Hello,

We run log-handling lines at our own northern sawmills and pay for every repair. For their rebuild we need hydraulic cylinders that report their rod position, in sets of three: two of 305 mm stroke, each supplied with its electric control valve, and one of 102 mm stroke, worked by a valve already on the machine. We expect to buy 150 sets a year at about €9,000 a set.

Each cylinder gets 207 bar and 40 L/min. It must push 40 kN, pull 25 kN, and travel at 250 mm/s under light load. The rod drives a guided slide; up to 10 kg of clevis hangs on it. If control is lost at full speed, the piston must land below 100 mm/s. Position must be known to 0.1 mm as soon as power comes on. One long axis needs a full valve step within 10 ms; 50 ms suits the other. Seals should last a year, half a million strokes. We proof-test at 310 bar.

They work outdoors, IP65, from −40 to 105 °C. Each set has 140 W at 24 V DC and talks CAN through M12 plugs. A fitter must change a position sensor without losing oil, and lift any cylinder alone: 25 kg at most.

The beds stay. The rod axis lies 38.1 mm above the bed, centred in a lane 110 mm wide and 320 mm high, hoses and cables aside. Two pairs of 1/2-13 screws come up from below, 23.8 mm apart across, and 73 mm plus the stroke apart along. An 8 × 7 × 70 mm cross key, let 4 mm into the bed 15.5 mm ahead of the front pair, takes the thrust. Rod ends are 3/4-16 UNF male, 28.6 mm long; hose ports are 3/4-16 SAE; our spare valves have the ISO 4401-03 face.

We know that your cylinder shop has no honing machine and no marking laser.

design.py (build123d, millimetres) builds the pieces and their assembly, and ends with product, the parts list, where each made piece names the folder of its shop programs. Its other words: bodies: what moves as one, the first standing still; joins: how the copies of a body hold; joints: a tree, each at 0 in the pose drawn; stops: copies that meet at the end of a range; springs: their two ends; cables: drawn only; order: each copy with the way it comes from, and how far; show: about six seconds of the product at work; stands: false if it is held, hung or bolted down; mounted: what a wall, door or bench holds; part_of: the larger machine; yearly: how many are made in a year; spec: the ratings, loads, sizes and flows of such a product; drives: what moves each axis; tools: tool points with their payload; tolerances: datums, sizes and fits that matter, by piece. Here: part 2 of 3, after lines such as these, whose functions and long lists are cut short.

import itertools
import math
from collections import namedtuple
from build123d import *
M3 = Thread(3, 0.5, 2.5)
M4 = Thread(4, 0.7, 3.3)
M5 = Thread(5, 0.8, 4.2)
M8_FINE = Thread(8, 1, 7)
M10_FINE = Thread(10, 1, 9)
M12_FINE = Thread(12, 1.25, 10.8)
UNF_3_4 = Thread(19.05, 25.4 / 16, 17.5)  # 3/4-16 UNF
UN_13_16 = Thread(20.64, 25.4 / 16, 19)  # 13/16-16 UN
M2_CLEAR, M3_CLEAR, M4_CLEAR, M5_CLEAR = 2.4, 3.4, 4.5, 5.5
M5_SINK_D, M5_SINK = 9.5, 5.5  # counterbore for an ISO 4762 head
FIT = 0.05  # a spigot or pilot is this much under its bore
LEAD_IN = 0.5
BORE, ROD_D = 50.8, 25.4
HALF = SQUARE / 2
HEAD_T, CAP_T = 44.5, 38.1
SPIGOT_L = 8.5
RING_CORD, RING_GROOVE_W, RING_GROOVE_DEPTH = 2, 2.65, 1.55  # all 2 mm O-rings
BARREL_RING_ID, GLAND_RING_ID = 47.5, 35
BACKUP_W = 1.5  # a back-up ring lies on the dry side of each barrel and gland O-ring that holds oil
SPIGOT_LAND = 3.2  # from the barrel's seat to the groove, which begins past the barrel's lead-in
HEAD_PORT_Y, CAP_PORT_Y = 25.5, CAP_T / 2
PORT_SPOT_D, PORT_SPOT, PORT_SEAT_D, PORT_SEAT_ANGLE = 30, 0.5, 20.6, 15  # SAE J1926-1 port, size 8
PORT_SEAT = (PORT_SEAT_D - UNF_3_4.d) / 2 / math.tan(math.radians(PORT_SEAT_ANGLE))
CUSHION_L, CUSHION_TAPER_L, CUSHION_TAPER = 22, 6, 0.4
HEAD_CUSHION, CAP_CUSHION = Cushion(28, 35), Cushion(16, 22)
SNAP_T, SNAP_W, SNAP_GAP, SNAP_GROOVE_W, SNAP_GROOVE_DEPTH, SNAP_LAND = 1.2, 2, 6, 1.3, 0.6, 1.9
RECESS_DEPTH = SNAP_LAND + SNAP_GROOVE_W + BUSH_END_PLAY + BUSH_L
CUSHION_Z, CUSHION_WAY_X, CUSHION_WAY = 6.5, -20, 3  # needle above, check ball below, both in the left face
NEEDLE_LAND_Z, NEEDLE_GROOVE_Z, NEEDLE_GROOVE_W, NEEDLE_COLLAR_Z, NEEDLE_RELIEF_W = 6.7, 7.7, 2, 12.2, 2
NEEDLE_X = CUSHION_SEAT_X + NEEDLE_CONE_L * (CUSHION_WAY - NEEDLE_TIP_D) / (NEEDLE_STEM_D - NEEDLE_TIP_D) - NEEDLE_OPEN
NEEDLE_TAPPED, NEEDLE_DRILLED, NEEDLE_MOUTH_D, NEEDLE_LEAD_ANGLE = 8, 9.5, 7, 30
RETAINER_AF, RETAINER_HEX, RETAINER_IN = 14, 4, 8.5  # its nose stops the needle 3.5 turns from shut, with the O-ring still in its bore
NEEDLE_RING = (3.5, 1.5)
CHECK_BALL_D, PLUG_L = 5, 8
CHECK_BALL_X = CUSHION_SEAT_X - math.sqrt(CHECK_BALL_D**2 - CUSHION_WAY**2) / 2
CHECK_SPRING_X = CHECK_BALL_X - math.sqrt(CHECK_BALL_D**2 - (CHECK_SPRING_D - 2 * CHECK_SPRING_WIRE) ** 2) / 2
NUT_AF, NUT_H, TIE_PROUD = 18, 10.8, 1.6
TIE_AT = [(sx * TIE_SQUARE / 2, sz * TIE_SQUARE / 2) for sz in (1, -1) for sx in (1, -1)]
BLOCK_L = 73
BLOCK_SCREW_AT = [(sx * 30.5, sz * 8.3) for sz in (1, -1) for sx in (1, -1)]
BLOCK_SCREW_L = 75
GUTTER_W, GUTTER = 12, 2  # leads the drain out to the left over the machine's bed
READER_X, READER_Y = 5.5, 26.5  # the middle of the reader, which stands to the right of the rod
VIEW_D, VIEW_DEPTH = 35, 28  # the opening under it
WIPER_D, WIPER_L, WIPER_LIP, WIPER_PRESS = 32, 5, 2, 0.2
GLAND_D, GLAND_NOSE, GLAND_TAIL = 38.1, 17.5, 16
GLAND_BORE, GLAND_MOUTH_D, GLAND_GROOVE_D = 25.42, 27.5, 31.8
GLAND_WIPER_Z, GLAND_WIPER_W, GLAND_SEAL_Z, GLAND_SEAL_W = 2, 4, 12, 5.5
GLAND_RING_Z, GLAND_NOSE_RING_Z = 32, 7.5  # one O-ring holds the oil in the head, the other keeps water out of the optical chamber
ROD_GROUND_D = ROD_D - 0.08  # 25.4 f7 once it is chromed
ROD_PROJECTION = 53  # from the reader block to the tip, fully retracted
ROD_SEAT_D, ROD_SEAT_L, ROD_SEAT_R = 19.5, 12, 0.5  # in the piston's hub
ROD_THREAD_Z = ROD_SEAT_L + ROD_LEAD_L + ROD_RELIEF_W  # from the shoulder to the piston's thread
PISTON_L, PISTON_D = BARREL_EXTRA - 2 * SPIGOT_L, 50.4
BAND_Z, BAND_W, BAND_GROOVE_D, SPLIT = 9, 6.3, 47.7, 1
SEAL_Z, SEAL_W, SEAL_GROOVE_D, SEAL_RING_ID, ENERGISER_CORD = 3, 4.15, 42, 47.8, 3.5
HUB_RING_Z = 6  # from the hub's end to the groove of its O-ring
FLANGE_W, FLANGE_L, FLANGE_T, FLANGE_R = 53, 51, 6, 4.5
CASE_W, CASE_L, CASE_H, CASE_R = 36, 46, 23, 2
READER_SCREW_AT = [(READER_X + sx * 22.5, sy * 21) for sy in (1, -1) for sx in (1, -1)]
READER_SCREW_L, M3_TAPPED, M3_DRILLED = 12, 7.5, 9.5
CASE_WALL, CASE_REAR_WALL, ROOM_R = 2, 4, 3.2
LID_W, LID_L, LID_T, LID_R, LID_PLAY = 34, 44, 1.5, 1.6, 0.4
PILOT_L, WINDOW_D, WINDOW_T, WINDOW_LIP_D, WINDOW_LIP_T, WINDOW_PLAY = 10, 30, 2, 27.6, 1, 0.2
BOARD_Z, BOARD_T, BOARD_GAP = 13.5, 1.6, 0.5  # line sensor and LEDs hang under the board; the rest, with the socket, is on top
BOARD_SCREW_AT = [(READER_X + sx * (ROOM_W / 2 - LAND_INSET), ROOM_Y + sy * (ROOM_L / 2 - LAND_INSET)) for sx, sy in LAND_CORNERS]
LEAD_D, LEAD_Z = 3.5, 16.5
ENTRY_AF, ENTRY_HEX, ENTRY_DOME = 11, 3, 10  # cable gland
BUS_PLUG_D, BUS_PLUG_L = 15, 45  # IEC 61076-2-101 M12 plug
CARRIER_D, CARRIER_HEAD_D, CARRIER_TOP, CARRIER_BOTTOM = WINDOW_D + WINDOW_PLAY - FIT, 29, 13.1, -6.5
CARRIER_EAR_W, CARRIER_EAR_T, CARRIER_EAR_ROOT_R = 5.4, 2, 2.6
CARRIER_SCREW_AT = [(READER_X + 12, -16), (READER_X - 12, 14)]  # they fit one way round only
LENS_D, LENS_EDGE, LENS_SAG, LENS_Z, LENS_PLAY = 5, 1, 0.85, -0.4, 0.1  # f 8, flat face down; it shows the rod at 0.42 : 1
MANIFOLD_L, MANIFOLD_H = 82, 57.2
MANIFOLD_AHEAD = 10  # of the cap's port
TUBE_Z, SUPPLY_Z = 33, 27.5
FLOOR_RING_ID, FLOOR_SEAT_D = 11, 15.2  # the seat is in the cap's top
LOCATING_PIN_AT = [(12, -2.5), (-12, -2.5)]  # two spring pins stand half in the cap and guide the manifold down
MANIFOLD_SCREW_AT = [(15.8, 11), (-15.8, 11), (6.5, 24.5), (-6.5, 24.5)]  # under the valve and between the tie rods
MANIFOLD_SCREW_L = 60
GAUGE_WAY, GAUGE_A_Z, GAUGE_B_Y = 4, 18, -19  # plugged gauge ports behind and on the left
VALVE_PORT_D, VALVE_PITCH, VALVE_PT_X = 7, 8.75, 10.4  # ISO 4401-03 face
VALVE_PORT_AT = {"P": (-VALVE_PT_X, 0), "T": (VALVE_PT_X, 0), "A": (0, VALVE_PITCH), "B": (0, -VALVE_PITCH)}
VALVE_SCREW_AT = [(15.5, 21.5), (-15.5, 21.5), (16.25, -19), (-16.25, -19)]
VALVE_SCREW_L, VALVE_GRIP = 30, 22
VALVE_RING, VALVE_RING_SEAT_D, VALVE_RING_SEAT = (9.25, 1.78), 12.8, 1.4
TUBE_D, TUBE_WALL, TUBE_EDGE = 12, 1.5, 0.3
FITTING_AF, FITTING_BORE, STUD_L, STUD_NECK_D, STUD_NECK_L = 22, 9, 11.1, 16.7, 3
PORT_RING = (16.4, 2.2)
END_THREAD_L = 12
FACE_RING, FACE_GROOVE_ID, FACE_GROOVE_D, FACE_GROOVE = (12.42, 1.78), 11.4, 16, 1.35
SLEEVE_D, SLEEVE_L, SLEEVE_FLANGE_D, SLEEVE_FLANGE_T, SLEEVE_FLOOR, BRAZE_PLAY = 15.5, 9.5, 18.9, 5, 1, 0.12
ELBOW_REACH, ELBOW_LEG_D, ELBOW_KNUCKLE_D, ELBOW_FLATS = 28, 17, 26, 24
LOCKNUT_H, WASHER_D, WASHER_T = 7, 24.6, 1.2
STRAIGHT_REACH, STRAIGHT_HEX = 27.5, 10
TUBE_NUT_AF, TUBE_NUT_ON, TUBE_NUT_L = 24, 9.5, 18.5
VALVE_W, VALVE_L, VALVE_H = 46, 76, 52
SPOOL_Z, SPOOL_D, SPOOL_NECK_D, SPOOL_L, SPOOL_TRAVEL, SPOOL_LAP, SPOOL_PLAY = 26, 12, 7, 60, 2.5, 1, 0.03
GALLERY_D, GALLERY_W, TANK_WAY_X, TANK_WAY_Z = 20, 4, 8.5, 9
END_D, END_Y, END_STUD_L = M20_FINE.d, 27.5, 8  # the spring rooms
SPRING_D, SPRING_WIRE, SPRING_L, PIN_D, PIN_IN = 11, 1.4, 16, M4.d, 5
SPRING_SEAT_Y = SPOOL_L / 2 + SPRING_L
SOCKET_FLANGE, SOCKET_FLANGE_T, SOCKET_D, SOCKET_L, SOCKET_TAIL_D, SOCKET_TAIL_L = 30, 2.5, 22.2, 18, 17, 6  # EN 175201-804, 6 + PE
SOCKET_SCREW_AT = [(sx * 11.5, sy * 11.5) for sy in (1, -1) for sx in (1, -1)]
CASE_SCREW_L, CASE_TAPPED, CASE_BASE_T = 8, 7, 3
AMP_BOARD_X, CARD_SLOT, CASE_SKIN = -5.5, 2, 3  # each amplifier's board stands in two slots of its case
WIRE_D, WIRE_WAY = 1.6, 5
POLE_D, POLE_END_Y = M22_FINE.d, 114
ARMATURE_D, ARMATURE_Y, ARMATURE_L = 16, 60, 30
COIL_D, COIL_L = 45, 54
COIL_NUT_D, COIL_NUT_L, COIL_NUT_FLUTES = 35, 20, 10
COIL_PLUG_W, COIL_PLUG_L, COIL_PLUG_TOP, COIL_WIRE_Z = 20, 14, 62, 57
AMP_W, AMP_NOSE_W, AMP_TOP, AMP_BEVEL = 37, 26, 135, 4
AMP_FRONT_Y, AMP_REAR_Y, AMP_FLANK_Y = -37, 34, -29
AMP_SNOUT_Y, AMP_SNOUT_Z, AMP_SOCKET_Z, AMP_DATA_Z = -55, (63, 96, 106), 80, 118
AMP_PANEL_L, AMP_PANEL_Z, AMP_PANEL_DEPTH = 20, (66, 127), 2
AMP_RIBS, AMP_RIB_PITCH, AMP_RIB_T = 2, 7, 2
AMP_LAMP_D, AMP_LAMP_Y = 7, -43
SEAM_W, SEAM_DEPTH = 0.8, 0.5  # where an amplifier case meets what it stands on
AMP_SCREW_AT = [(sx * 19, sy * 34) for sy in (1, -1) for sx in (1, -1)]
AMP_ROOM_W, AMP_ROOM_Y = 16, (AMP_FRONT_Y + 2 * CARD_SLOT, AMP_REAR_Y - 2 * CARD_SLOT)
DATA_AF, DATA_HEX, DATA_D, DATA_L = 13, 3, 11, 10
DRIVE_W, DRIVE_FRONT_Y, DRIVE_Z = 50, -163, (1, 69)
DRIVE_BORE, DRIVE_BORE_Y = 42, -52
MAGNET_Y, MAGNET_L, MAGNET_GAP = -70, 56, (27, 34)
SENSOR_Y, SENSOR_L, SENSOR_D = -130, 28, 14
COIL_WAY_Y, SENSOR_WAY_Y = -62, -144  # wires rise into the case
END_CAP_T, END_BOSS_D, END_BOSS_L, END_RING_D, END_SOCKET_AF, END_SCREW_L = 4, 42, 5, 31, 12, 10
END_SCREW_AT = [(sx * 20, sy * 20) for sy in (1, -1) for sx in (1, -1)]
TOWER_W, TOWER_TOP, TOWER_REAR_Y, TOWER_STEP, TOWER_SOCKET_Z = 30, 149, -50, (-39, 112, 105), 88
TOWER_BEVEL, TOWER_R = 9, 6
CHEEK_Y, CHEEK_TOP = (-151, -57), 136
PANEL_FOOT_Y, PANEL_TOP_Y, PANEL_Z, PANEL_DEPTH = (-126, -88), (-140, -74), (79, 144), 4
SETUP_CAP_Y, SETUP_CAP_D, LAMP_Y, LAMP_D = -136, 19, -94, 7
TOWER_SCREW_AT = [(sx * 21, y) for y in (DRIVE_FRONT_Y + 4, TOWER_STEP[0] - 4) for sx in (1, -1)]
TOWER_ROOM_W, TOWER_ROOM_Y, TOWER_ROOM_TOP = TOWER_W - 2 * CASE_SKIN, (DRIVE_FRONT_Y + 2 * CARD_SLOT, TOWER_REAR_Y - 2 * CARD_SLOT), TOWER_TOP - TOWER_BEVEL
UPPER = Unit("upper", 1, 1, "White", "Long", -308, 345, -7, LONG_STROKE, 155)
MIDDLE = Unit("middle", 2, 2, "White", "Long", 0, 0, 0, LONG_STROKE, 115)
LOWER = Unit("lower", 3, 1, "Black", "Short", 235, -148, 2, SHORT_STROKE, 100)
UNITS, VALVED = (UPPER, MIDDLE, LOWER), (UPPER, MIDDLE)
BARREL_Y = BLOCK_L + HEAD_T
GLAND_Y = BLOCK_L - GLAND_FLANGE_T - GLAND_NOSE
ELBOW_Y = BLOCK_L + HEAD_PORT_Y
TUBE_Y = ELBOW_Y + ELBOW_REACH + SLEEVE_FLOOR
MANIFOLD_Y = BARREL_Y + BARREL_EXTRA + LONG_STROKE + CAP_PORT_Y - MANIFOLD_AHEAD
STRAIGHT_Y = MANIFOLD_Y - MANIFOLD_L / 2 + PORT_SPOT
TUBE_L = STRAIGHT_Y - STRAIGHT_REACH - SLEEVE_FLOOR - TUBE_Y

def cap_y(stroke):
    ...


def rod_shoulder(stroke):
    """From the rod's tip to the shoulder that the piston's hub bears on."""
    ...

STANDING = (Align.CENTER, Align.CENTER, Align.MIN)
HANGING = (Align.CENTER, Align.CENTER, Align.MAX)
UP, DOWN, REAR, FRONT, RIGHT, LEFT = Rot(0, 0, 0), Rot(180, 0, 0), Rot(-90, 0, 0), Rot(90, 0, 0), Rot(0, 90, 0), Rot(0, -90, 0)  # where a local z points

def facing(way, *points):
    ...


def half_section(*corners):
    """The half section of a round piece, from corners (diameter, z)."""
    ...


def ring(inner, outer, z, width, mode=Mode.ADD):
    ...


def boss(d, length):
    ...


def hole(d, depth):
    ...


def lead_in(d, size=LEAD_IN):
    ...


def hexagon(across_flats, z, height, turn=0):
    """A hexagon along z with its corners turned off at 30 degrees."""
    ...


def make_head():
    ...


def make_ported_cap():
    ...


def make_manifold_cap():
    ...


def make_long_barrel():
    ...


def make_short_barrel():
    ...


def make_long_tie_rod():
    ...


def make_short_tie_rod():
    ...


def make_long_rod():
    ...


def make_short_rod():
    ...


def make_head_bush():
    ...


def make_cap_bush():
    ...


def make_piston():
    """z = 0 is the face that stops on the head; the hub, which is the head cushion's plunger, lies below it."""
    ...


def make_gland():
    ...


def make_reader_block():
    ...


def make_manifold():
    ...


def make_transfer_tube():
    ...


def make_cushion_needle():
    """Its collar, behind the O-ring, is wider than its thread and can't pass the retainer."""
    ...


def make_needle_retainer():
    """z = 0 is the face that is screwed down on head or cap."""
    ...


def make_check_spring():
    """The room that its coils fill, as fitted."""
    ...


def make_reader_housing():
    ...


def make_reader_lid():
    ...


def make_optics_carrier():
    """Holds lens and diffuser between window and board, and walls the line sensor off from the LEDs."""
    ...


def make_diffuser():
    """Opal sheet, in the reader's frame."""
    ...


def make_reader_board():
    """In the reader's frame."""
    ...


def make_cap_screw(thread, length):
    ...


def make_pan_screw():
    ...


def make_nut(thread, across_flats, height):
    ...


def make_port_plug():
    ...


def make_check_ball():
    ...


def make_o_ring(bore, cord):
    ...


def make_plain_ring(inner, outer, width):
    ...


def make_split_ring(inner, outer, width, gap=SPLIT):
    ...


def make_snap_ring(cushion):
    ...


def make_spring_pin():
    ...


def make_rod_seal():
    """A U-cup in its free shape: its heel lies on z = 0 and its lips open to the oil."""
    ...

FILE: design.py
def make_wiper(outer, width, lip_d):
    """Its body runs from z = 0 to width; the lip stands out ahead of it."""
    d = ROD_GROUND_D
    with BuildPart() as wiper:
        revolve(half_section((d - 0.4, -WIPER_LIP), (d + 1, -WIPER_LIP), (lip_d, 0), (outer, 0), (outer, width), (d + 1.6, width), (d + 0.6, 0)), Axis.Z)
    return wiper.part


def make_disc(d, length):
    with BuildPart() as disc:
        boss(d, length)
    return disc.part


def make_lens():
    with BuildPart() as lens:
        with BuildSketch(Plane.XZ):
            with BuildLine():
                TangentArc((0, LENS_EDGE + LENS_SAG), (LENS_D / 2, LENS_EDGE), tangent=(1, 0))
                Polyline((LENS_D / 2, LENS_EDGE), (LENS_D / 2, 0), (0, 0), (0, LENS_EDGE + LENS_SAG))
            make_face()
        revolve(axis=Axis.Z)
    return lens.part


def make_cable_gland():
    flats = hexagon(ENTRY_AF, 0, ENTRY_HEX)
    with BuildPart() as gland:
        boss(ENTRY_AF - 1, ENTRY_DOME)
        fillet(gland.edges().sort_by(Axis.Z)[-1], 2.5)
        add(flats)
        Cylinder(M8_FINE.d / 2, CASE_REAR_WALL, align=HANGING)
        with facing(UP, (0, 0, ENTRY_DOME)):
            hole(LEAD_D + 2 * FIT, ENTRY_DOME + CASE_REAR_WALL)
    return gland.part


def make_bus_plug():
    """Moulded on the lead, which enters at z = 0."""
    with BuildPart() as plug:
        revolve(half_section((0, 0), (7, 0), (9, 10), (13, 13), (13, 27), (BUS_PLUG_D, 27), (BUS_PLUG_D, 36), (12, 36), (12, BUS_PLUG_L), (9, BUS_PLUG_L), (9, 38), (0, 38)), Axis.Z)
        with Locations((0, 0, 38)):
            boss(1, 6)
            with PolarLocations(2.5, 4, 45):
                boss(1, 6)
    return plug.part


# Bought: tube fittings
def port_stud():
    """The male end for an SAE J1926-1 port, below z = 0."""
    return half_section((0, 0), (STUD_NECK_D, 0), (STUD_NECK_D, -STUD_NECK_L), (UNF_3_4.d, -STUD_NECK_L), (UNF_3_4.d, 1 - STUD_L), (UNF_3_4.d - 2, -STUD_L), (0, -STUD_L))


def make_tube_end(length):
    """The threaded end, from z = 0 to its flat face at length, with the groove that keeps the face's O-ring."""
    with BuildPart() as end:
        revolve(half_section((FITTING_BORE, 0), (UN_13_16.drill, 0), (UN_13_16.drill, length - END_THREAD_L), (UN_13_16.d, length - END_THREAD_L),
                             (UN_13_16.d, length - 2 * LEAD_IN), (UN_13_16.drill, length), (FITTING_BORE, length)), Axis.Z)
        ring(FACE_GROOVE_ID, FACE_GROOVE_D, length - FACE_GROOVE, FACE_GROOVE, Mode.SUBTRACT)
    return end.part


def make_elbow():
    rise = TUBE_Z + PORT_SPOT
    locknut, end = hexagon(FITTING_AF, WASHER_T, LOCKNUT_H), make_tube_end(ELBOW_REACH)
    with BuildPart() as elbow:
        with Locations((0, 0, rise)):  # the forged knuckle with its spanner flats
            Sphere(ELBOW_KNUCKLE_D / 2)
        with facing(REAR, (0, 0, rise)):
            boss(ELBOW_KNUCKLE_D, ELBOW_REACH / 2)
        with Locations((0, 0, rise)):
            Cylinder(ELBOW_KNUCKLE_D / 2, rise / 2, align=HANGING)
        Box(ELBOW_FLATS, 4 * rise, 4 * rise, mode=Mode.INTERSECT)
        boss(ELBOW_LEG_D, rise)
        boss(WASHER_D, WASHER_T)
        add(locknut)
        revolve(port_stud(), Axis.Z)
        with facing(REAR, (0, 0, rise)):
            add(end)
            Cylinder(FITTING_BORE / 2, ELBOW_REACH, align=STANDING, mode=Mode.SUBTRACT)
        with facing(UP, (0, 0, rise + FITTING_BORE / 2 + 1)):
            hole(FITTING_BORE + 1, 2 * rise)
    return elbow.part


def make_straight_fitting():
    flats, end = hexagon(FITTING_AF, WASHER_T, STRAIGHT_HEX), make_tube_end(STRAIGHT_REACH)
    with BuildPart() as fitting:
        boss(WASHER_D, WASHER_T)
        add(flats)
        add(end)
        revolve(port_stud(), Axis.Z)
        with facing(UP, (0, 0, STRAIGHT_REACH)):
            hole(FITTING_BORE, STRAIGHT_REACH + STUD_L)
    return fitting.part


def make_tube_sleeve():
    """z = 0 is the fitting's face."""
    socket_d = TUBE_D + BRAZE_PLAY
    with BuildPart() as sleeve:
        revolve(half_section((FITTING_BORE, 0), (SLEEVE_FLANGE_D, 0), (SLEEVE_FLANGE_D, SLEEVE_FLANGE_T), (SLEEVE_D, SLEEVE_FLANGE_T), (SLEEVE_D, SLEEVE_L),
                             (socket_d, SLEEVE_L), (socket_d, SLEEVE_FLOOR), (FITTING_BORE, SLEEVE_FLOOR)), Axis.Z)
    return sleeve.part


def make_tube_nut():
    """z = 0 is the fitting's face."""
    blank, neck_d = hexagon(TUBE_NUT_AF, -TUBE_NUT_ON, TUBE_NUT_L), SLEEVE_D + LEAD_IN
    with BuildPart() as nut:
        add(blank)
        revolve(half_section((0, -TUBE_NUT_ON), (UN_13_16.d, -TUBE_NUT_ON), (UN_13_16.d, SLEEVE_FLANGE_T), (neck_d, SLEEVE_FLANGE_T), (neck_d, TUBE_NUT_L), (0, TUBE_NUT_L)), Axis.Z, mode=Mode.SUBTRACT)
    return nut.part


# Bought: the hydraulic half of both valves
def make_valve_body():
    with BuildPart() as body:
        Box(VALVE_W, VALVE_L, VALVE_H, align=STANDING)
        chamfer(body.edges().filter_by(Axis.Z), 1)
        with facing(REAR, (0, 0, SPOOL_Z)):
            Cylinder(SPOOL_D / 2, VALVE_L, mode=Mode.SUBTRACT)
        with facing(REAR, *[(0, k * VALVE_PITCH, SPOOL_Z) for k in range(-2, 3)]):  # galleries T, B, P, A, T
            Cylinder(GALLERY_D / 2, GALLERY_W, mode=Mode.SUBTRACT)
        for side, way in ((1, REAR), (-1, FRONT)):  # spring rooms, drained to T
            with facing(way, (0, side * VALVE_L / 2, SPOOL_Z)):
                hole(END_D, VALVE_L / 2 - END_Y)
            with facing(way, (0, side * END_Y, SPOOL_Z - 8.2)):
                hole(2.5, END_Y - 2 * VALVE_PITCH)
        with facing(DOWN, *[(x, y, 0) for x, y in VALVE_PORT_AT.values()]):
            hole(VALVE_RING_SEAT_D, VALVE_RING_SEAT)
        for port, depth in (("P", SPOOL_Z + 2), ("T", TANK_WAY_Z), ("A", SPOOL_Z - 7), ("B", SPOOL_Z - 7)):
            with facing(DOWN, (*VALVE_PORT_AT[port], 0)):
                hole(VALVE_PORT_D, depth)
        with Locations((TANK_WAY_X, 0, TANK_WAY_Z)):  # the cored way that joins both tank galleries
            Box(6, 4 * VALVE_PITCH + GALLERY_W, 8, mode=Mode.SUBTRACT)
            with GridLocations(0, 4 * VALVE_PITCH, 1, 2):
                Box(6, GALLERY_W, SPOOL_Z - TANK_WAY_Z - 3, align=STANDING, mode=Mode.SUBTRACT)
        with facing(UP, *[(x, y, VALVE_H) for x, y in VALVE_SCREW_AT]):
            hole(M5_SINK_D, VALVE_H - VALVE_GRIP)
            hole(M5_CLEAR, VALVE_H)
    return body.part


def make_proportional_body():
    blank = make_valve_body()
    with BuildPart() as body:
        add(blank)
        with facing(UP, *[(x, y, VALVE_H) for x, y in AMP_SCREW_AT]):
            hole(M3.d, CASE_TAPPED)
    return body.part


def make_spool():
    """Two metering lands with their notches, and two end lands with balancing grooves; along z, about its middle."""
    land = GALLERY_W + 2 * SPOOL_LAP
    end_land = 2 * VALVE_PITCH + GALLERY_W / 2 + SPOOL_TRAVEL + LEAD_IN
    with BuildPart() as spool:
        Cylinder(SPOOL_NECK_D / 2, SPOOL_L)
        for way in (UP, DOWN):
            with Locations(way * Pos(0, 0, VALVE_PITCH)):
                Cylinder((SPOOL_D - SPOOL_PLAY) / 2, land)
            with Locations(way * Pos(0, 0, end_land)):
                boss(SPOOL_D - SPOOL_PLAY, SPOOL_L / 2 - end_land)
        for z in (side * (end_land + k * 1.6) for side in (1, -1) for k in (1, 2, 3)):
            ring(SPOOL_D - 0.8, SPOOL_D, z - 0.25, 0.5, Mode.SUBTRACT)
        with Locations(*[(0, 0, side * VALVE_PITCH + edge * land / 2) for side in (1, -1) for edge in (1, -1)]):
            with PolarLocations(SPOOL_D / 2, 4):
                Box(3, 1.1, 1.1, rotation=(45, 0, 0), mode=Mode.SUBTRACT)
        with Locations(*[way * Pos(0, 0, SPOOL_L / 2) for way in (UP, DOWN)]):
            hole(PIN_D, PIN_IN + 2)
    return spool.part


def make_main_socket():
    """z = 0 is the face that it is screwed to."""
    with BuildPart() as socket:
        with BuildSketch():
            RectangleRounded(SOCKET_FLANGE, SOCKET_FLANGE, 3)
            with Locations(*SOCKET_SCREW_AT):
                Circle(M3_CLEAR / 2, mode=Mode.SUBTRACT)
        extrude(amount=SOCKET_FLANGE_T)
        boss(SOCKET_D, SOCKET_L)
        Cylinder((SOCKET_TAIL_D - LEAD_IN) / 2, SOCKET_TAIL_L, align=HANGING)
        with facing(UP, (0, 0, SOCKET_L)):
            hole(SOCKET_D - 4, SOCKET_L - 5)
        with Locations((0, 0, 5)):  # the pins
            boss(1.6, 8)
            with PolarLocations(5, 6):
                boss(1.6, 8)
    return socket.part


def socket_seat(way, point, depth):
    """The hole for a main socket's tail and wires, and its four threads."""
    with facing(way, point):
        hole(SOCKET_TAIL_D, depth)
        with Locations(*SOCKET_SCREW_AT):
            hole(M3.d, CASE_TAPPED)


def board_room(width, ends, base, top):
    """An amplifier case's inside, open below, with the slots for its board."""
    front, rear = ends
    with Locations((0, (front + rear) / 2, base)):
        Box(width, rear - front, top - base, align=STANDING, mode=Mode.SUBTRACT)
        with Locations((AMP_BOARD_X, 0)):
            Box(BOARD_T + FIT, rear - front + 2 * CARD_SLOT + FIT, top - base, align=STANDING, mode=Mode.SUBTRACT)


def base_seam(width, length, y, base):
    """The step round the foot of an amplifier case, in which its gasket shows."""
    with BuildSketch(Plane.XY.offset(base)) as seam:
        with Locations((0, y)):
            Rectangle(width, length)
            Rectangle(width - 2 * SEAM_DEPTH, length - 2 * SEAM_DEPTH, mode=Mode.SUBTRACT)
    extrude(seam.sketch, amount=SEAM_W, mode=Mode.SUBTRACT)


def make_amplifier_board(ends, base, top):
    """Output stages, controller and capacitors; in the valve's frame."""
    front, rear = ends
    middle, face = (front + rear) / 2, AMP_BOARD_X + BOARD_T / 2
    with BuildPart() as board:
        with Locations((AMP_BOARD_X, middle, base)):
            Box(BOARD_T, rear - front + 2 * CARD_SLOT, top - base - FIT, align=STANDING)
        with facing(RIGHT, *[(face, middle + k * 9, base + 32) for k in (-0.5, 0.5, 1.5, 2.5)]):
            Box(9, 6.5, 2.3, align=STANDING)
        with facing(RIGHT, (face, middle + 14, top - 18)):
            Box(12, 12, 1.6, align=STANDING)
        with facing(RIGHT, (face, middle - 2, top - 12), (face, middle - 2, top - 24)):
            boss(8, 6.5)
    return board.part


# Bought: the drive of the two-solenoid valve; round parts run along z from the middle of the spool
def make_pole_tube():
    with BuildPart() as tube:
        ring(0, END_D, VALVE_L / 2 - END_STUD_L, END_STUD_L)
        ring(0, POLE_D, VALVE_L / 2, POLE_END_Y - VALVE_L / 2)
        ring(0, SPRING_D + 1, 0, SPRING_SEAT_Y, Mode.SUBTRACT)
        ring(0, PIN_D + 1, 0, ARMATURE_Y, Mode.SUBTRACT)
        ring(0, ARMATURE_D + 0.1, ARMATURE_Y - SPOOL_TRAVEL, ARMATURE_L + 2 * SPOOL_TRAVEL, Mode.SUBTRACT)
        with facing(UP, (0, 0, POLE_END_Y)):  # the manual override's pin lies in this recess
            hole(5, 2)
    return tube.part


def make_armature():
    with BuildPart() as armature:
        ring(0, PIN_D, SPOOL_L / 2 - PIN_IN, ARMATURE_Y - SPOOL_L / 2 + PIN_IN)
        ring(0, ARMATURE_D, ARMATURE_Y, ARMATURE_L)
        with facing(UP, (5, 0, ARMATURE_Y + ARMATURE_L), (-5, 0, ARMATURE_Y + ARMATURE_L)):  # oil passes from end to end
            hole(2, ARMATURE_L)
    return armature.part


def make_solenoid_coil():
    with BuildPart() as coil:
        ring(POLE_D + FIT, COIL_D, VALVE_L / 2, COIL_L)
        fillet(coil.edges().filter_by(GeomType.CIRCLE).group_by(SortBy.RADIUS)[-1], 2)
    return coil.part


def make_coil_nut():
    z = VALVE_L / 2 + COIL_L
    with BuildPart() as nut:
        revolve(half_section((POLE_D, z), (COIL_NUT_D + 2, z), (COIL_NUT_D + 2, z + 3), (COIL_NUT_D, z + 4), (COIL_NUT_D - 2, z + COIL_NUT_L - 2), (COIL_NUT_D - 6, z + COIL_NUT_L), (POLE_D, z + COIL_NUT_L)), Axis.Z)
        with Locations((0, 0, z + COIL_NUT_L)):
            with PolarLocations(COIL_NUT_D / 2 + 0.5, COIL_NUT_FLUTES):
                hole(6, COIL_NUT_L - 5)
    return nut.part


def make_coil_plug():
    """Sits on the rear coil and leads its wires into the amplifier case; in the valve's frame."""
    with BuildPart() as plug:
        with BuildSketch(Plane.XZ.offset(-VALVE_L / 2)):
            with Locations((0, COIL_PLUG_TOP)):
                RectangleRounded(COIL_PLUG_W, COIL_PLUG_TOP - SPOOL_Z, 3, align=(Align.CENTER, Align.MAX))
            with Locations((0, SPOOL_Z)):
                Circle(COIL_D / 2, mode=Mode.SUBTRACT)
        extrude(amount=-COIL_PLUG_L)
        with Locations((0, VALVE_L / 2, COIL_WIRE_Z + WIRE_WAY / 2)):
            Box(WIRE_WAY, 2 * (COIL_PLUG_L - 2), COIL_D / 2, align=HANGING, mode=Mode.SUBTRACT)
    return plug.part


def make_amplifier_case():
    (low, high, back), (panel_low, panel_high) = AMP_SNOUT_Z, AMP_PANEL_Z
    shoulder = AMP_TOP - AMP_BEVEL
    with BuildPart() as case:
        with BuildSketch(Plane.YZ):  # the narrow spine
            Polygon((AMP_REAR_Y, VALVE_H), (AMP_REAR_Y, AMP_TOP), (AMP_FRONT_Y + AMP_BEVEL, AMP_TOP), (AMP_FRONT_Y, shoulder), (AMP_FRONT_Y, VALVE_H), align=None)
        extrude(amount=AMP_NOSE_W / 2, both=True)
        with BuildSketch(Plane.YZ):  # the snout that carries the main socket
            Polygon((AMP_FLANK_Y, low), (AMP_FLANK_Y, back), (AMP_FRONT_Y, back), (AMP_SNOUT_Y, high), (AMP_SNOUT_Y, low), align=None)
        extrude(amount=SOCKET_FLANGE / 2, both=True)
        with BuildSketch(Plane.XZ.offset(-AMP_REAR_Y)):  # the wider flanks
            Polygon((AMP_W / 2, VALVE_H), (AMP_W / 2, shoulder), (AMP_NOSE_W / 2, AMP_TOP), (-AMP_NOSE_W / 2, AMP_TOP), (-AMP_W / 2, shoulder), (-AMP_W / 2, VALVE_H), align=None)
        extrude(amount=AMP_REAR_Y - AMP_FLANK_Y)
        with Locations((0, 0, VALVE_H)):
            Box(VALVE_W, VALVE_L, CASE_BASE_T, align=STANDING)
            Box(COIL_PLUG_W, VALVE_L, COIL_PLUG_TOP - VALVE_H, align=STANDING)
        with BuildSketch(Plane.XY.offset(VALVE_H)):  # flutes let the key down to the valve's screws
            for x, y in VALVE_SCREW_AT:
                with Locations((x + math.copysign(M5_SINK_D / 2, x), y)):
                    SlotCenterToCenter(M5_SINK_D, M5_SINK_D + LEAD_IN)
        extrude(amount=AMP_TOP, mode=Mode.SUBTRACT)
        with facing(UP, *[(x, y, AMP_TOP) for x, y in AMP_SCREW_AT]):
            hole(2 * M3_CLEAR, AMP_TOP - VALVE_H - CASE_BASE_T)
            hole(M3_CLEAR, AMP_TOP)
        with Locations(*[(side * AMP_W / 2, 0, panel_low) for side in (1, -1)]):  # a sunk panel between the flutes
            Box(2 * AMP_PANEL_DEPTH, AMP_PANEL_L, panel_high - panel_low, align=STANDING, mode=Mode.SUBTRACT)
        with Locations(*[(side * (AMP_W - AMP_PANEL_DEPTH) / 2, 0, panel_low) for side in (1, -1)]):  # with upright cooling ribs
            with GridLocations(0, AMP_RIB_PITCH, 1, AMP_RIBS):
                Box(AMP_PANEL_DEPTH, AMP_RIB_T, panel_high - panel_low, align=STANDING)
        hood = math.atan2(back - high, AMP_FRONT_Y - AMP_SNOUT_Y)
        with Locations(Pos(0, AMP_LAMP_Y, high + (AMP_LAMP_Y - AMP_SNOUT_Y) * math.tan(hood)) * Rot(math.degrees(hood), 0, 0)):  # status lamp, on the snout's slope
            hole(AMP_LAMP_D, 1)
            Cylinder(AMP_LAMP_D / 2 - 1, 2)
        base_seam(VALVE_W, VALVE_L, 0, VALVE_H)
        board_room(AMP_ROOM_W, AMP_ROOM_Y, VALVE_H, shoulder)
        socket_seat(FRONT, (0, AMP_SNOUT_Y, AMP_SOCKET_Z), AMP_ROOM_Y[0] - AMP_SNOUT_Y)
        with facing(FRONT, (0, AMP_FRONT_Y, AMP_DATA_Z)):
            hole(M8_FINE.d, 2 * CARD_SLOT)
        with facing(FRONT, (0, -VALVE_L / 2, COIL_WIRE_Z)):
            hole(WIRE_WAY, VALVE_L)
    return case.part


def make_data_socket():
    """With its protective cap on."""
    flats = hexagon(DATA_AF, 0, DATA_HEX)
    with BuildPart() as socket:
        boss(DATA_D, DATA_L)
        fillet(socket.edges().sort_by(Axis.Z)[-1], 2)
        add(flats)
        Cylinder(M8_FINE.d / 2, 2 * CARD_SLOT, align=HANGING)
    return socket.part


# Bought: the drive of the voice-coil valve
def make_spring_cap():
    with BuildPart() as cap:
        ring(0, END_D, VALVE_L / 2 - END_STUD_L, END_STUD_L)
        ring(0, POLE_D + 2, VALVE_L / 2, SPRING_SEAT_Y + 3 - VALVE_L / 2)
        ring(0, SPRING_D + 1, 0, SPRING_SEAT_Y, Mode.SUBTRACT)
    return cap.part


def make_drive_housing():
    low, high = DRIVE_Z
    with BuildPart() as housing:
        with Locations((0, (DRIVE_FRONT_Y - VALVE_L / 2) / 2, low)):
            Box(DRIVE_W, -DRIVE_FRONT_Y - VALVE_L / 2, high - low, align=STANDING)
        chamfer(housing.edges().filter_by(Axis.Y).group_by(Axis.Z)[0], 2)
        with facing(REAR, (0, -VALVE_L / 2, SPOOL_Z)):
            boss(END_D, END_STUD_L)
        with facing(REAR, (0, 0, SPOOL_Z)):
            hole(SPRING_D + 1, SPRING_SEAT_Y)
            hole(PIN_D + FIT, -DRIVE_FRONT_Y)
        with facing(FRONT, (0, DRIVE_FRONT_Y, SPOOL_Z)):
            hole(DRIVE_BORE, DRIVE_BORE_Y - DRIVE_FRONT_Y)
        with facing(UP, (0, COIL_WAY_Y, high), (0, SENSOR_WAY_Y, high)):
            hole(WIRE_WAY + 3, high - SPOOL_Z)
        with facing(UP, *[(x, y, high) for x, y in TOWER_SCREW_AT]):
            hole(M3.d, CASE_TAPPED)
        with facing(FRONT, *[(x, DRIVE_FRONT_Y, SPOOL_Z + z) for x, z in END_SCREW_AT]):
            hole(M4.d, END_SCREW_L)
    return housing.part


def make_voice_magnet():
    """The pot, its magnet and its core; along z from the middle of the spool."""
    inner, outer = MAGNET_GAP
    with BuildPart() as magnet:
        ring(PIN_D + 1, DRIVE_BORE - FIT, -MAGNET_Y, MAGNET_L)
        ring(inner, outer, -MAGNET_Y, MAGNET_L - 12, Mode.SUBTRACT)
    return magnet.part


def make_voice_coil():
    """The winding on its cup, with the rod that carries the spool and the sensor's core."""
    inner, outer = MAGNET_GAP
    cup = -MAGNET_Y - SPOOL_TRAVEL - 3
    with BuildPart() as coil:
        ring(0, PIN_D, SPOOL_L / 2 - PIN_IN, -SENSOR_Y + SENSOR_L / 2 - SPOOL_L / 2 + PIN_IN)
        ring(0, outer - 1, cup, 3)
        ring(inner + 1, outer - 1, cup, MAGNET_L - 16)
        ring(0, 12, SPOOL_TRAVEL - DRIVE_BORE_Y, cup + DRIVE_BORE_Y - SPOOL_TRAVEL)
    return coil.part


def make_spool_sensor():
    with BuildPart() as sensor:
        ring(PIN_D + 1, SENSOR_D, -SENSOR_Y, SENSOR_L)
        ring(PIN_D + 1, SENSOR_D + 10, MAGNET_L - MAGNET_Y, MAGNET_Y - MAGNET_L - SENSOR_Y)
    return sensor.part


def make_drive_end_cap():
    face = END_CAP_T + END_BOSS_L
    with BuildPart() as cap:
        with BuildSketch():
            RectangleRounded(DRIVE_W - 1, DRIVE_W - 1, END_CAP_T)
            with Locations(*END_SCREW_AT):
                Circle(M4_CLEAR / 2, mode=Mode.SUBTRACT)
        extrude(amount=END_CAP_T)
        revolve(half_section((0, END_CAP_T), (END_BOSS_D, END_CAP_T), (END_BOSS_D - 3, face), (0, face)), Axis.Z)
        with facing(UP, (0, 0, face)):
            lead_in(END_BOSS_D / 2, 1.5)
        ring(END_RING_D, END_RING_D + 2 * SEAM_W, face - SEAM_DEPTH, SEAM_DEPTH, Mode.SUBTRACT)
        with BuildSketch(Plane.XY.offset(face)):
            RegularPolygon(END_SOCKET_AF / 2, 6, major_radius=False)
        extrude(amount=2 - face, mode=Mode.SUBTRACT)
        Cylinder((DRIVE_BORE - FIT) / 2, 3, align=HANGING)
    return cap.part


def make_servo_case():
    base, (front, rear), (step_y, step_top, step_low) = DRIVE_Z[1], CHEEK_Y, TOWER_STEP
    with BuildPart() as case:
        with BuildSketch(Plane.YZ) as side:
            Polygon((DRIVE_FRONT_Y, base), (step_y, base), (step_y, step_low), (TOWER_REAR_Y, step_top), (TOWER_REAR_Y, TOWER_TOP), (DRIVE_FRONT_Y, TOWER_TOP), align=None)
            chamfer(side.vertices().group_by(Axis.Y)[-1].sort_by(Axis.X)[0], TOWER_BEVEL)
            fillet(side.vertices().group_by(Axis.Y)[-1], TOWER_R)
        extrude(amount=TOWER_W / 2, both=True)
        for x, y0, y1, top in ((TOWER_W / 2, front - TOWER_BEVEL, rear + 5, TOWER_TOP - 2), (DRIVE_W / 2, front, rear, CHEEK_TOP)):  # the bevelled cheeks
            with BuildSketch(Plane.YZ.offset(x)):
                with Locations((y0, base)):
                    Rectangle(y1 - y0, top - base, align=Align.MIN)
        cheek = loft()
        mirror(cheek, Plane.YZ)
        with BuildSketch(Plane.YZ):  # the shoulder round the main socket
            Polygon((rear, base), (step_y, base), (step_y, step_low), (TOWER_REAR_Y, step_top), (rear, step_top), align=None)
        extrude(amount=DRIVE_W / 2 - CASE_SKIN, both=True)
        with Locations((0, (DRIVE_FRONT_Y + step_y) / 2, base)):
            Box(DRIVE_W, step_y - DRIVE_FRONT_Y, CASE_BASE_T, align=STANDING)
        with facing(UP, *[(x, y, TOWER_TOP) for x, y in TOWER_SCREW_AT]):
            hole(2 * M3_CLEAR, TOWER_TOP - base - CASE_BASE_T)
            hole(M3_CLEAR, TOWER_TOP)
        for inset in (0, PANEL_DEPTH):  # a sunk panel in each cheek, wider at its top
            with BuildSketch(Plane.YZ.offset(DRIVE_W / 2 - inset)):
                Polygon((PANEL_FOOT_Y[0] + inset, PANEL_Z[0] + inset), (PANEL_FOOT_Y[1] - inset, PANEL_Z[0] + inset), (PANEL_TOP_Y[1] - inset, PANEL_Z[1]), (PANEL_TOP_Y[0] + inset, PANEL_Z[1]), align=None)
        panel = loft(mode=Mode.SUBTRACT)
        mirror(panel, Plane.YZ, mode=Mode.SUBTRACT)
        with facing(UP, (0, SETUP_CAP_Y, TOWER_TOP)):  # the cap over the set-up socket
            hole(SETUP_CAP_D, 1)
        with facing(UP, (0, SETUP_CAP_Y, TOWER_TOP - 1)):
            boss(SETUP_CAP_D - 5, 2)
        with facing(UP, (0, LAMP_Y, TOWER_TOP)):  # status lamp
            hole(LAMP_D, 1)
        with facing(UP, (0, LAMP_Y, TOWER_TOP - 1)):
            boss(LAMP_D - 2, 1.5)
        base_seam(DRIVE_W, step_y - DRIVE_FRONT_Y, (DRIVE_FRONT_Y + step_y) / 2, base)
        board_room(TOWER_ROOM_W, TOWER_ROOM_Y, base, TOWER_ROOM_TOP)
        socket_seat(REAR, (0, step_y, TOWER_SOCKET_Z), step_y - TOWER_ROOM_Y[1])
    return case.part


def at(unit, x, y, z, way=UP):
    """A place in a cylinder's own frame."""
    return Pos(unit.x, unit.y, HALF) * Rot(0, 0, unit.turn) * Pos(x, y, z) * way


def on_rod(unit, z):
    """A place on the rod, z from its tip."""
    return at(unit, 0, z - ROD_PROJECTION - unit.out, 0, REAR)


def on_piston(unit, z):
    return on_rod(unit, rod_shoulder(unit.stroke) + CUSHION_L + z)


def in_reader(unit, x, y, z, way=UP):
    return at(unit, x, READER_Y + y, HALF + z, way)


def on_manifold(unit, x, y, z, way=UP):
    return at(unit, x, MANIFOLD_Y + y, HALF + z, way)


def in_valve(unit, x=0, y=0, z=0, way=UP):
    return on_manifold(unit, x, y, MANIFOLD_H + z, way)


def on_spool(unit, way, z=0):
    return in_valve(unit, 0, 0, SPOOL_Z, way) * Pos(0, 0, z)


def cushions(x, z):
    """One place in each head and each cap, facing left."""
    return [at(u, x, y, z, LEFT) for u in UNITS for y in (ELBOW_Y, cap_y(u.stroke) + CAP_PORT_Y)]


def tie_nuts(unit):
    return [at(unit, x, y, z, way) for y, way in ((BLOCK_L, FRONT), (cap_y(unit.stroke) + CAP_T, REAR)) for x, z in TIE_AT]


def spigot_roots(unit):
    """The barrel's seats on head and cap, each facing the piston."""
    return [at(unit, 0, BARREL_Y, 0, REAR), at(unit, 0, cap_y(unit.stroke), 0, FRONT)]


def tube_faces(unit):
    return [at(unit, 0, TUBE_Y - SLEEVE_FLOOR, HALF + TUBE_Z, REAR), at(unit, 0, TUBE_Y + TUBE_L + SLEEVE_FLOOR, HALF + TUBE_Z, FRONT)]


def fitting_seats(unit):
    return [at(unit, 0, ELBOW_Y, HALF - PORT_SPOT), at(unit, 0, STRAIGHT_Y, HALF + TUBE_Z, FRONT)]


def case_screws(corners, base, socket):
    """Four hold an amplifier case down, and four hold its main socket; in the valve's frame."""
    return [Pos(x, y, base + CASE_BASE_T) for x, y in corners] + [socket * Pos(x, y, SOCKET_FLANGE_T) for x, y in SOCKET_SCREW_AT]


TOWER_SOCKET, AMP_SOCKET = Pos(0, TOWER_STEP[0], TOWER_SOCKET_Z) * REAR, Pos(0, AMP_SNOUT_Y, AMP_SOCKET_Z) * FRONT

LEAD_START = ((READER_X, READER_Y + CASE_L / 2 + ENTRY_DOME, HALF + LEAD_Z), (0, 1, 0))
PLUG_X, PLUG_Y, PLUG_Z = -56, 300, BUS_PLUG_D / 2 - HALF
LEAD_WAYS = {
    UPPER: [((-5, 77, 58), (-0.7, 0.6, 0.3)), ((-17, 100, 64), (-0.1, 1, 0.4)), ((-19, 150, 77), (0, 1, 0)), ((-46, 230, 35), (-0.3, 0.6, -1))],
    MIDDLE: [((-5, 77, 60), (-0.7, 0.6, 0.5)), ((-17, 98, 70), (-0.2, 1, 0.2)), ((-22, 150, 62), (-0.2, 1, -0.3)), ((-50, 230, 18), (-0.2, 0.8, -1))],
    LOWER: [((0, 74, 62), (-0.5, 0.6, 0.5)), ((-31, 106, 72), (-0.3, 1, -0.1)), ((-33, 190, 42), (-0.1, 1, -0.5)), ((-50, 250, -6), (-0.2, 0.7, -0.8))],
}

if __name__ == "__main__":
    head, block, manifold_cap, manifold = make_head(), make_reader_block(), make_manifold_cap(), make_manifold()
    long_rod, long_barrel, long_tie_rod, short_tie_rod = make_long_rod(), make_long_barrel(), make_long_tie_rod(), make_short_tie_rod()
    piston, gland, needle, retainer, check_spring = make_piston(), make_gland(), make_cushion_needle(), make_needle_retainer(), make_check_spring()
    head_bush, cap_bush, head_snap, cap_snap = make_head_bush(), make_cap_bush(), make_snap_ring(HEAD_CUSHION), make_snap_ring(CAP_CUSHION)
    housing, lid, carrier, board, tube = make_reader_housing(), make_reader_lid(), make_optics_carrier(), make_reader_board(), make_transfer_tube()

    tie_nut, lock_nut, plug, ball = make_nut(M12_FINE, NUT_AF, NUT_H), make_nut(M5, 8, 2.5), make_port_plug(), make_check_ball()
    block_screw, manifold_screw, valve_screw = (make_cap_screw(M5, length) for length in (BLOCK_SCREW_L, MANIFOLD_SCREW_L, VALVE_SCREW_L))
    reader_screw, case_screw, end_screw, pan_screw = make_cap_screw(M3, READER_SCREW_L), make_cap_screw(M3, CASE_SCREW_L), make_cap_screw(M4, END_SCREW_L), make_pan_screw()
    barrel_ring, gland_ring, piston_ring, gasket, floor_ring = (make_o_ring(bore, RING_CORD) for bore in (BARREL_RING_ID, GLAND_RING_ID, ROD_SEAT_D, VIEW_D, FLOOR_RING_ID))
    energiser, needle_ring, valve_ring, port_ring = make_o_ring(SEAL_GROOVE_D, ENERGISER_CORD), make_o_ring(*NEEDLE_RING), make_o_ring(*VALVE_RING), make_o_ring(*PORT_RING)
    piston_seal = make_plain_ring(SEAL_RING_ID, BORE, SEAL_W - 2 * FIT)
    wear_band = make_split_ring(BAND_GROOVE_D, BORE - FIT, BAND_W - 2 * FIT)
    gland_backup, barrel_backup = (make_split_ring(bore - 2 * RING_GROOVE_DEPTH, bore - FIT, BACKUP_W - FIT) for bore in (GLAND_D, BORE))
    rod_seal, inner_wiper, outer_wiper = make_rod_seal(), make_wiper(GLAND_GROOVE_D, GLAND_WIPER_W, GLAND_MOUTH_D), make_wiper(WIPER_D + WIPER_PRESS, WIPER_L, WIPER_D - 3)
    window, diffuser, lens = make_disc(WINDOW_D, WINDOW_T), make_diffuser(), make_lens()
    cable_gland, bus_plug = make_cable_gland(), make_bus_plug()
    elbow, straight, tube_sleeve, tube_nut = make_elbow(), make_straight_fitting(), make_tube_sleeve(), make_tube_nut()
    face_ring, spring_pin = make_o_ring(*FACE_RING), make_spring_pin()
    spool, socket, centring_spring = make_spool(), make_main_socket(), make_plain_ring(SPRING_D - 2 * SPRING_WIRE, SPRING_D, SPRING_L)
    pole_tube, armature, coil, coil_nut, coil_plug = make_pole_tube(), make_armature(), make_solenoid_coil(), make_coil_nut(), make_coil_plug()
    both_ends = (FRONT, REAR)
    bush_seat, snap_seat = Pos(0, 0, SPIGOT_L - RECESS_DEPTH), Pos(0, 0, SPIGOT_L - SNAP_LAND - SNAP_T)
    assembly = Compound(children=[
        *[at(u, 0, BLOCK_L, 0) * head for u in VALVED],  # White head
        at(LOWER, 0, BLOCK_L, 0) * head,  # Black head-1
        *[at(u, 0, cap_y(u.stroke), 0) * manifold_cap for u in VALVED],  # White cap
        at(LOWER, 0, cap_y(LOWER.stroke), 0) * make_ported_cap(),  # Black cap-1
        *[at(u, 0, BARREL_Y, 0, REAR) * long_barrel for u in VALVED],  # Long barrel
        at(LOWER, 0, BARREL_Y, 0, REAR) * make_short_barrel(),  # Short barrel-1
        *[root * Pos(0, 0, SPIGOT_LAND) * barrel_backup for u in UNITS for root in spigot_roots(u)],  # Barrel back-up ring
        *[root * Pos(0, 0, SPIGOT_LAND + BACKUP_W + RING_GROOVE_W / 2) * barrel_ring for u in UNITS for root in spigot_roots(u)],  # Barrel O-ring
        *[spigot_roots(u)[0] * bush_seat * head_bush for u in UNITS],  # Head cushion bush
        *[spigot_roots(u)[0] * snap_seat * head_snap for u in UNITS],  # Head snap ring
        *[spigot_roots(u)[1] * bush_seat * cap_bush for u in UNITS],  # Cap cushion bush
        *[spigot_roots(u)[1] * snap_seat * cap_snap for u in UNITS],  # Cap snap ring
        *[at(u, x, BLOCK_L - NUT_H - TIE_PROUD, z, REAR) * long_tie_rod for u in VALVED for x, z in TIE_AT],  # Long tie rod
        *[at(LOWER, x, BLOCK_L - NUT_H - TIE_PROUD, z, REAR) * short_tie_rod for x, z in TIE_AT],  # Short tie rod
        *[place * tie_nut for u in VALVED for place in tie_nuts(u)],  # White tie-rod nut
        *[place * tie_nut for place in tie_nuts(LOWER)],  # Black tie-rod nut
        *[on_rod(u, 0) * long_rod for u in VALVED],  # Long piston rod
        on_rod(LOWER, 0) * make_short_rod(),  # Short piston rod-1
        *[on_piston(u, 0) * piston for u in UNITS],  # Piston
        *[on_piston(u, HUB_RING_Z + RING_GROOVE_W / 2 - CUSHION_L) * piston_ring for u in UNITS],  # Piston inner O-ring
        *[on_piston(u, SEAL_Z + SEAL_W / 2) * energiser for u in UNITS],  # Piston seal energiser
        *[on_piston(u, SEAL_Z + FIT) * piston_seal for u in UNITS],  # Piston seal
        *[on_piston(u, BAND_Z + FIT) * wear_band for u in UNITS],  # Wear band
        *[at(u, 0, GLAND_Y, 0, REAR) * gland for u in UNITS],  # Gland
        *[at(u, 0, GLAND_Y + GLAND_SEAL_Z, 0, REAR) * rod_seal for u in UNITS],  # Rod seal
        *[at(u, 0, GLAND_Y + GLAND_WIPER_Z, 0, REAR) * inner_wiper for u in UNITS],  # Inner wiper
        *[at(u, 0, GLAND_Y + GLAND_RING_Z, 0, REAR) * gland_backup for u in UNITS],  # Gland back-up ring
        *[at(u, 0, GLAND_Y + GLAND_RING_Z + BACKUP_W + RING_GROOVE_W / 2, 0, REAR) * gland_ring for u in UNITS],  # Gland O-ring
        *[at(u, 0, GLAND_Y + GLAND_NOSE_RING_Z + RING_GROOVE_W / 2, 0, REAR) * gland_ring for u in UNITS],  # Chamber O-ring
        *[place * needle for place in cushions(NEEDLE_X, CUSHION_Z)],  # Cushion needle
        *[place * needle_ring for place in cushions(NEEDLE_X - NEEDLE_GROOVE_Z - NEEDLE_GROOVE_W / 2, CUSHION_Z)],  # Needle O-ring
        *[place * retainer for place in cushions(-HALF, CUSHION_Z)],  # Needle retainer
        *[place * lock_nut for place in cushions(-HALF - RETAINER_HEX, CUSHION_Z)],  # Needle lock nut
        *[place * ball for place in cushions(CHECK_BALL_X, -CUSHION_Z)],  # Check ball
        *[place * check_spring for place in cushions(CHECK_SPRING_X, -CUSHION_Z)],  # Check spring
        *[place * plug for place in cushions(-HALF, -CUSHION_Z)],  # Check plug
        *[at(u, 0, 0, 0) * block for u in VALVED],  # White reader block
        at(LOWER, 0, 0, 0) * block,  # Black reader block-1
        *[at(u, 0, 0, 0, REAR) * outer_wiper for u in UNITS],  # Outer wiper
        *[at(u, 0, READER_Y, GUTTER - HALF, DOWN) * plug for u in UNITS],  # Drain breather
        *[at(u, x, M5_SINK, z, FRONT) * block_screw for u in VALVED for x, z in BLOCK_SCREW_AT],  # White block screw
        *[at(LOWER, x, M5_SINK, z, FRONT) * block_screw for x, z in BLOCK_SCREW_AT],  # Black block screw
        *[in_reader(u, READER_X, 0, -RING_GROOVE_DEPTH / 2) * gasket for u in UNITS],  # Reader gasket
        *[in_reader(u, 0, 0, 0) * housing for u in UNITS],  # Reader housing
        *[in_reader(u, READER_X, 0, WINDOW_LIP_T - PILOT_L) * window for u in UNITS],  # Reader window
        *[in_reader(u, 0, 0, 0) * carrier for u in UNITS],  # Optics carrier
        *[in_reader(u, 0, 0, LENS_Z) * lens for u in UNITS],  # Reader lens
        *[in_reader(u, 0, 0, CARRIER_BOTTOM) * diffuser for u in UNITS],  # Diffuser
        *[in_reader(u, x, y, FLANGE_T + CARRIER_EAR_T) * pan_screw for u in UNITS for x, y in CARRIER_SCREW_AT],  # Carrier screw, thread lock
        *[in_reader(u, 0, 0, BOARD_Z) * board for u in UNITS],  # Optical encoder board
        *[in_reader(u, x, y, BOARD_Z + BOARD_T) * pan_screw for u in UNITS for x, y in BOARD_SCREW_AT],  # Board screw, thread lock
        *[in_reader(u, READER_X, 0, CASE_H - LID_T) * lid for u in UNITS],  # Reader lid
        *[in_reader(u, READER_X, CASE_L / 2, LEAD_Z, REAR) * cable_gland for u in UNITS],  # Cable gland
        *[in_reader(u, x, y, FLANGE_T) * reader_screw for u in UNITS for x, y in READER_SCREW_AT],  # Reader screw, thread lock
        *[at(u, PLUG_X, PLUG_Y, PLUG_Z, REAR) * bus_plug for u in UNITS],  # Bus plug
        *[on_manifold(u, 0, 0, 0) * manifold for u in VALVED],  # Manifold
        *[on_manifold(u, 0, MANIFOLD_AHEAD, -RING_GROOVE_DEPTH / 2) * floor_ring for u in VALVED],  # Manifold O-ring
        *[on_manifold(u, x, y, 0) * spring_pin for u in VALVED for x, y in LOCATING_PIN_AT],  # Manifold pin
        *[on_manifold(u, x, y, MANIFOLD_H - M5_SINK) * manifold_screw for u in VALVED for x, y in MANIFOLD_SCREW_AT],  # Manifold screw
        *[place * plug for u in VALVED for place in (on_manifold(u, 0, MANIFOLD_L / 2, GAUGE_A_Z, REAR), on_manifold(u, -HALF, GAUGE_B_Y, TUBE_Z, LEFT))],  # Gauge plug
        *[fitting_seats(u)[0] * elbow for u in VALVED],  # Elbow
        *[fitting_seats(u)[1] * straight for u in VALVED],  # Straight fitting
        *[place * Pos(0, 0, -PORT_SEAT / 2) * port_ring for u in VALVED for place in fitting_seats(u)],  # Port O-ring
        *[at(u, 0, TUBE_Y, HALF + TUBE_Z, REAR) * tube for u in VALVED],  # Transfer tube
        *[place * Pos(0, 0, -FACE_GROOVE / 2) * face_ring for u in VALVED for place in tube_faces(u)],  # Face O-ring
        *[place * tube_sleeve for u in VALVED for place in tube_faces(u)],  # Tube sleeve
        *[place * tube_nut for u in VALVED for place in tube_faces(u)],  # Tube nut
        *[in_valve(u, x, y, VALVE_RING_SEAT / 2) * valve_ring for u in VALVED for x, y in VALVE_PORT_AT.values()],  # Valve O-ring
        *[in_valve(u, x, y, VALVE_GRIP) * valve_screw for u in VALVED for x, y in VALVE_SCREW_AT],  # Valve screw
        in_valve(UPPER) * make_valve_body(),  # Servo valve body-1
        on_spool(UPPER, REAR) * spool,  # Servo valve spool-1
        *[on_spool(UPPER, way, SPOOL_L / 2) * centring_spring for way in both_ends],  # Servo valve spring
        on_spool(UPPER, REAR) * make_spring_cap(),  # Spring cap-1
        in_valve(UPPER) * make_drive_housing(),  # Voice coil housing-1
        on_spool(UPPER, FRONT) * make_voice_magnet(),  # Voice coil magnet-1
        on_spool(UPPER, FRONT) * make_voice_coil(),  # Voice coil-1
        on_spool(UPPER, FRONT) * make_spool_sensor(),  # Spool position sensor-1
        on_spool(UPPER, FRONT, -DRIVE_FRONT_Y) * make_drive_end_cap(),  # Voice coil end cap-1
        *[on_spool(UPPER, FRONT, END_CAP_T - DRIVE_FRONT_Y) * Pos(point) * end_screw for point in END_SCREW_AT],  # End cap screw
        in_valve(UPPER) * make_servo_case(),  # Servo amplifier case-1
        in_valve(UPPER) * make_amplifier_board(TOWER_ROOM_Y, DRIVE_Z[1], TOWER_ROOM_TOP),  # Servo amplifier board-1
        in_valve(UPPER) * TOWER_SOCKET * socket,  # Servo valve connector-1
        *[in_valve(UPPER) * place * case_screw for place in case_screws(TOWER_SCREW_AT, DRIVE_Z[1], TOWER_SOCKET)],  # Servo case screw
        in_valve(MIDDLE) * make_proportional_body(),  # Proportional valve body-1
        on_spool(MIDDLE, REAR) * spool,  # Proportional valve spool-1
        *[on_spool(MIDDLE, way, SPOOL_L / 2) * centring_spring for way in both_ends],  # Proportional valve spring
        *[on_spool(MIDDLE, way) * pole_tube for way in both_ends],  # Solenoid pole tube
        *[on_spool(MIDDLE, way) * armature for way in both_ends],  # Solenoid armature
        *[on_spool(MIDDLE, way) * coil for way in both_ends],  # Solenoid coil
        *[on_spool(MIDDLE, way) * coil_nut for way in both_ends],  # Coil nut
        *[in_valve(MIDDLE, way=Rot(0, 0, turn)) * coil_plug for turn in (180, 0)],  # Coil plug
        in_valve(MIDDLE) * make_amplifier_case(),  # Proportional amplifier case-1
        in_valve(MIDDLE) * make_amplifier_board(AMP_ROOM_Y, VALVE_H, AMP_TOP - AMP_BEVEL),  # Proportional amplifier board-1
        in_valve(MIDDLE) * AMP_SOCKET * socket,  # Proportional valve connector-1
        *[in_valve(MIDDLE) * place * case_screw for place in case_screws(AMP_SCREW_AT, VALVE_H, AMP_SOCKET)],  # Proportional case screw
        in_valve(MIDDLE, 0, AMP_FRONT_Y, AMP_DATA_Z, FRONT) * make_data_socket(),  # Parameter socket-1
    ])


def spot(place):
    return [round(v, 3) for v in place.position]


def heading(unit, x, y, z):
    return [round(v, 5) for v in Vector(x, y, z).rotate(Axis.Z, unit.turn)]


def copies(unit, piece, count=1):
    """The names of a piece's copies in one cylinder; {colour} and {size} tell the white, long ones from the black, short one."""
    first = ((unit.rank if "{" in piece else unit.number) - 1) * count + 1
    return [f"{piece.format(colour=unit.colour, size=unit.size)}-{first + k}" for k in range(count)]


def copy(unit, piece):
    return copies(unit, piece)[0]


def thread(kind, male, start, end):
    return {"male": male, "d": kind.d, "pitch": round(kind.pitch, 4), "from": list(start), "to": list(end)}


def tapped_at(kind, mouth, depth):
    return thread(kind, False, spot(mouth), spot(mouth * Pos(0, 0, -depth)))


def made(folder, material, finish, *threads):
    return {"folder": folder, "material": material, "finish": finish, **({"threads": list(threads)} if threads else {})}


def painted(folder, material, colour, *threads):
    """Bores and ports are masked, and stay bright."""
    return {**made(folder, material, colour, *threads), "inside": "steel"}


def bought(name, material, finish, *threads, **more):
    return {"bought": name, "material": material, "finish": finish, **({"threads": list(threads)} if threads else {}), **more}


def o_ring(bore, cord):
    """Low-temperature FKM, 90 Shore A where it holds oil."""
    return {"bought": f"ORING {bore:g}x{cord:g}", "material": "rubber FKM"}


def needle_thread(port_y):
    return thread(M10_FINE, False, (-HALF, port_y, CUSHION_Z), (NEEDLE_TAPPED - HALF, port_y, CUSHION_Z))


def piston_thread(stroke):
    shoulder = rod_shoulder(stroke)
    return thread(UNF_3_4, True, (0, 0, shoulder + ROD_THREAD_Z), (0, 0, shoulder + CUSHION_L + PISTON_L))


WHITE, BLACK, VALVE_BLACK = "#ececee paint", "#1e1e20 paint", "#26272b paint"
SERVO_VALVE = "servo valve ISO 4401-03, voice coil, spool position sensor, on-board amplifier, 24 V 3.5 A, 40 L/min, 350 bar"
PROPORTIONAL_VALVE = "proportional valve ISO 4401-03, two solenoids, on-board amplifier, 24 V 2 A, 40 L/min, 350 bar"
STUD_THREAD = thread(UNF_3_4, True, (0, 0, -STUD_NECK_L), (0, 0, -STUD_L))
PLUG_THREAD = thread(M8_FINE, True, (0, 0, 0), (0, 0, -PLUG_L))
PORT_PLUG = bought("taper screw plug DIN906 M8x1, steel, hexagon socket 4", "steel C45", "zinc steel", PLUG_THREAD)

PIECES = {
    "White head": painted("head", "steel C45", WHITE, needle_thread(HEAD_PORT_Y)),
    "Black head": painted("head", "steel C45", BLACK, needle_thread(HEAD_PORT_Y)),
    "White cap": painted("manifold_cap", "steel C45", WHITE, needle_thread(CAP_PORT_Y)),
    "Black cap": painted("ported_cap", "steel C45", BLACK, needle_thread(CAP_PORT_Y)),
    "Long barrel": painted("long_barrel", "structural steel S355", WHITE),  # both barrels are cold-drawn E355+SR cylinder tube
    "Short barrel": painted("short_barrel", "structural steel S355", BLACK),
    "Long tie rod": made("long_tie_rod", "alloy steel 42CrMo4", WHITE),
    "Short tie rod": made("short_tie_rod", "alloy steel 42CrMo4", BLACK),
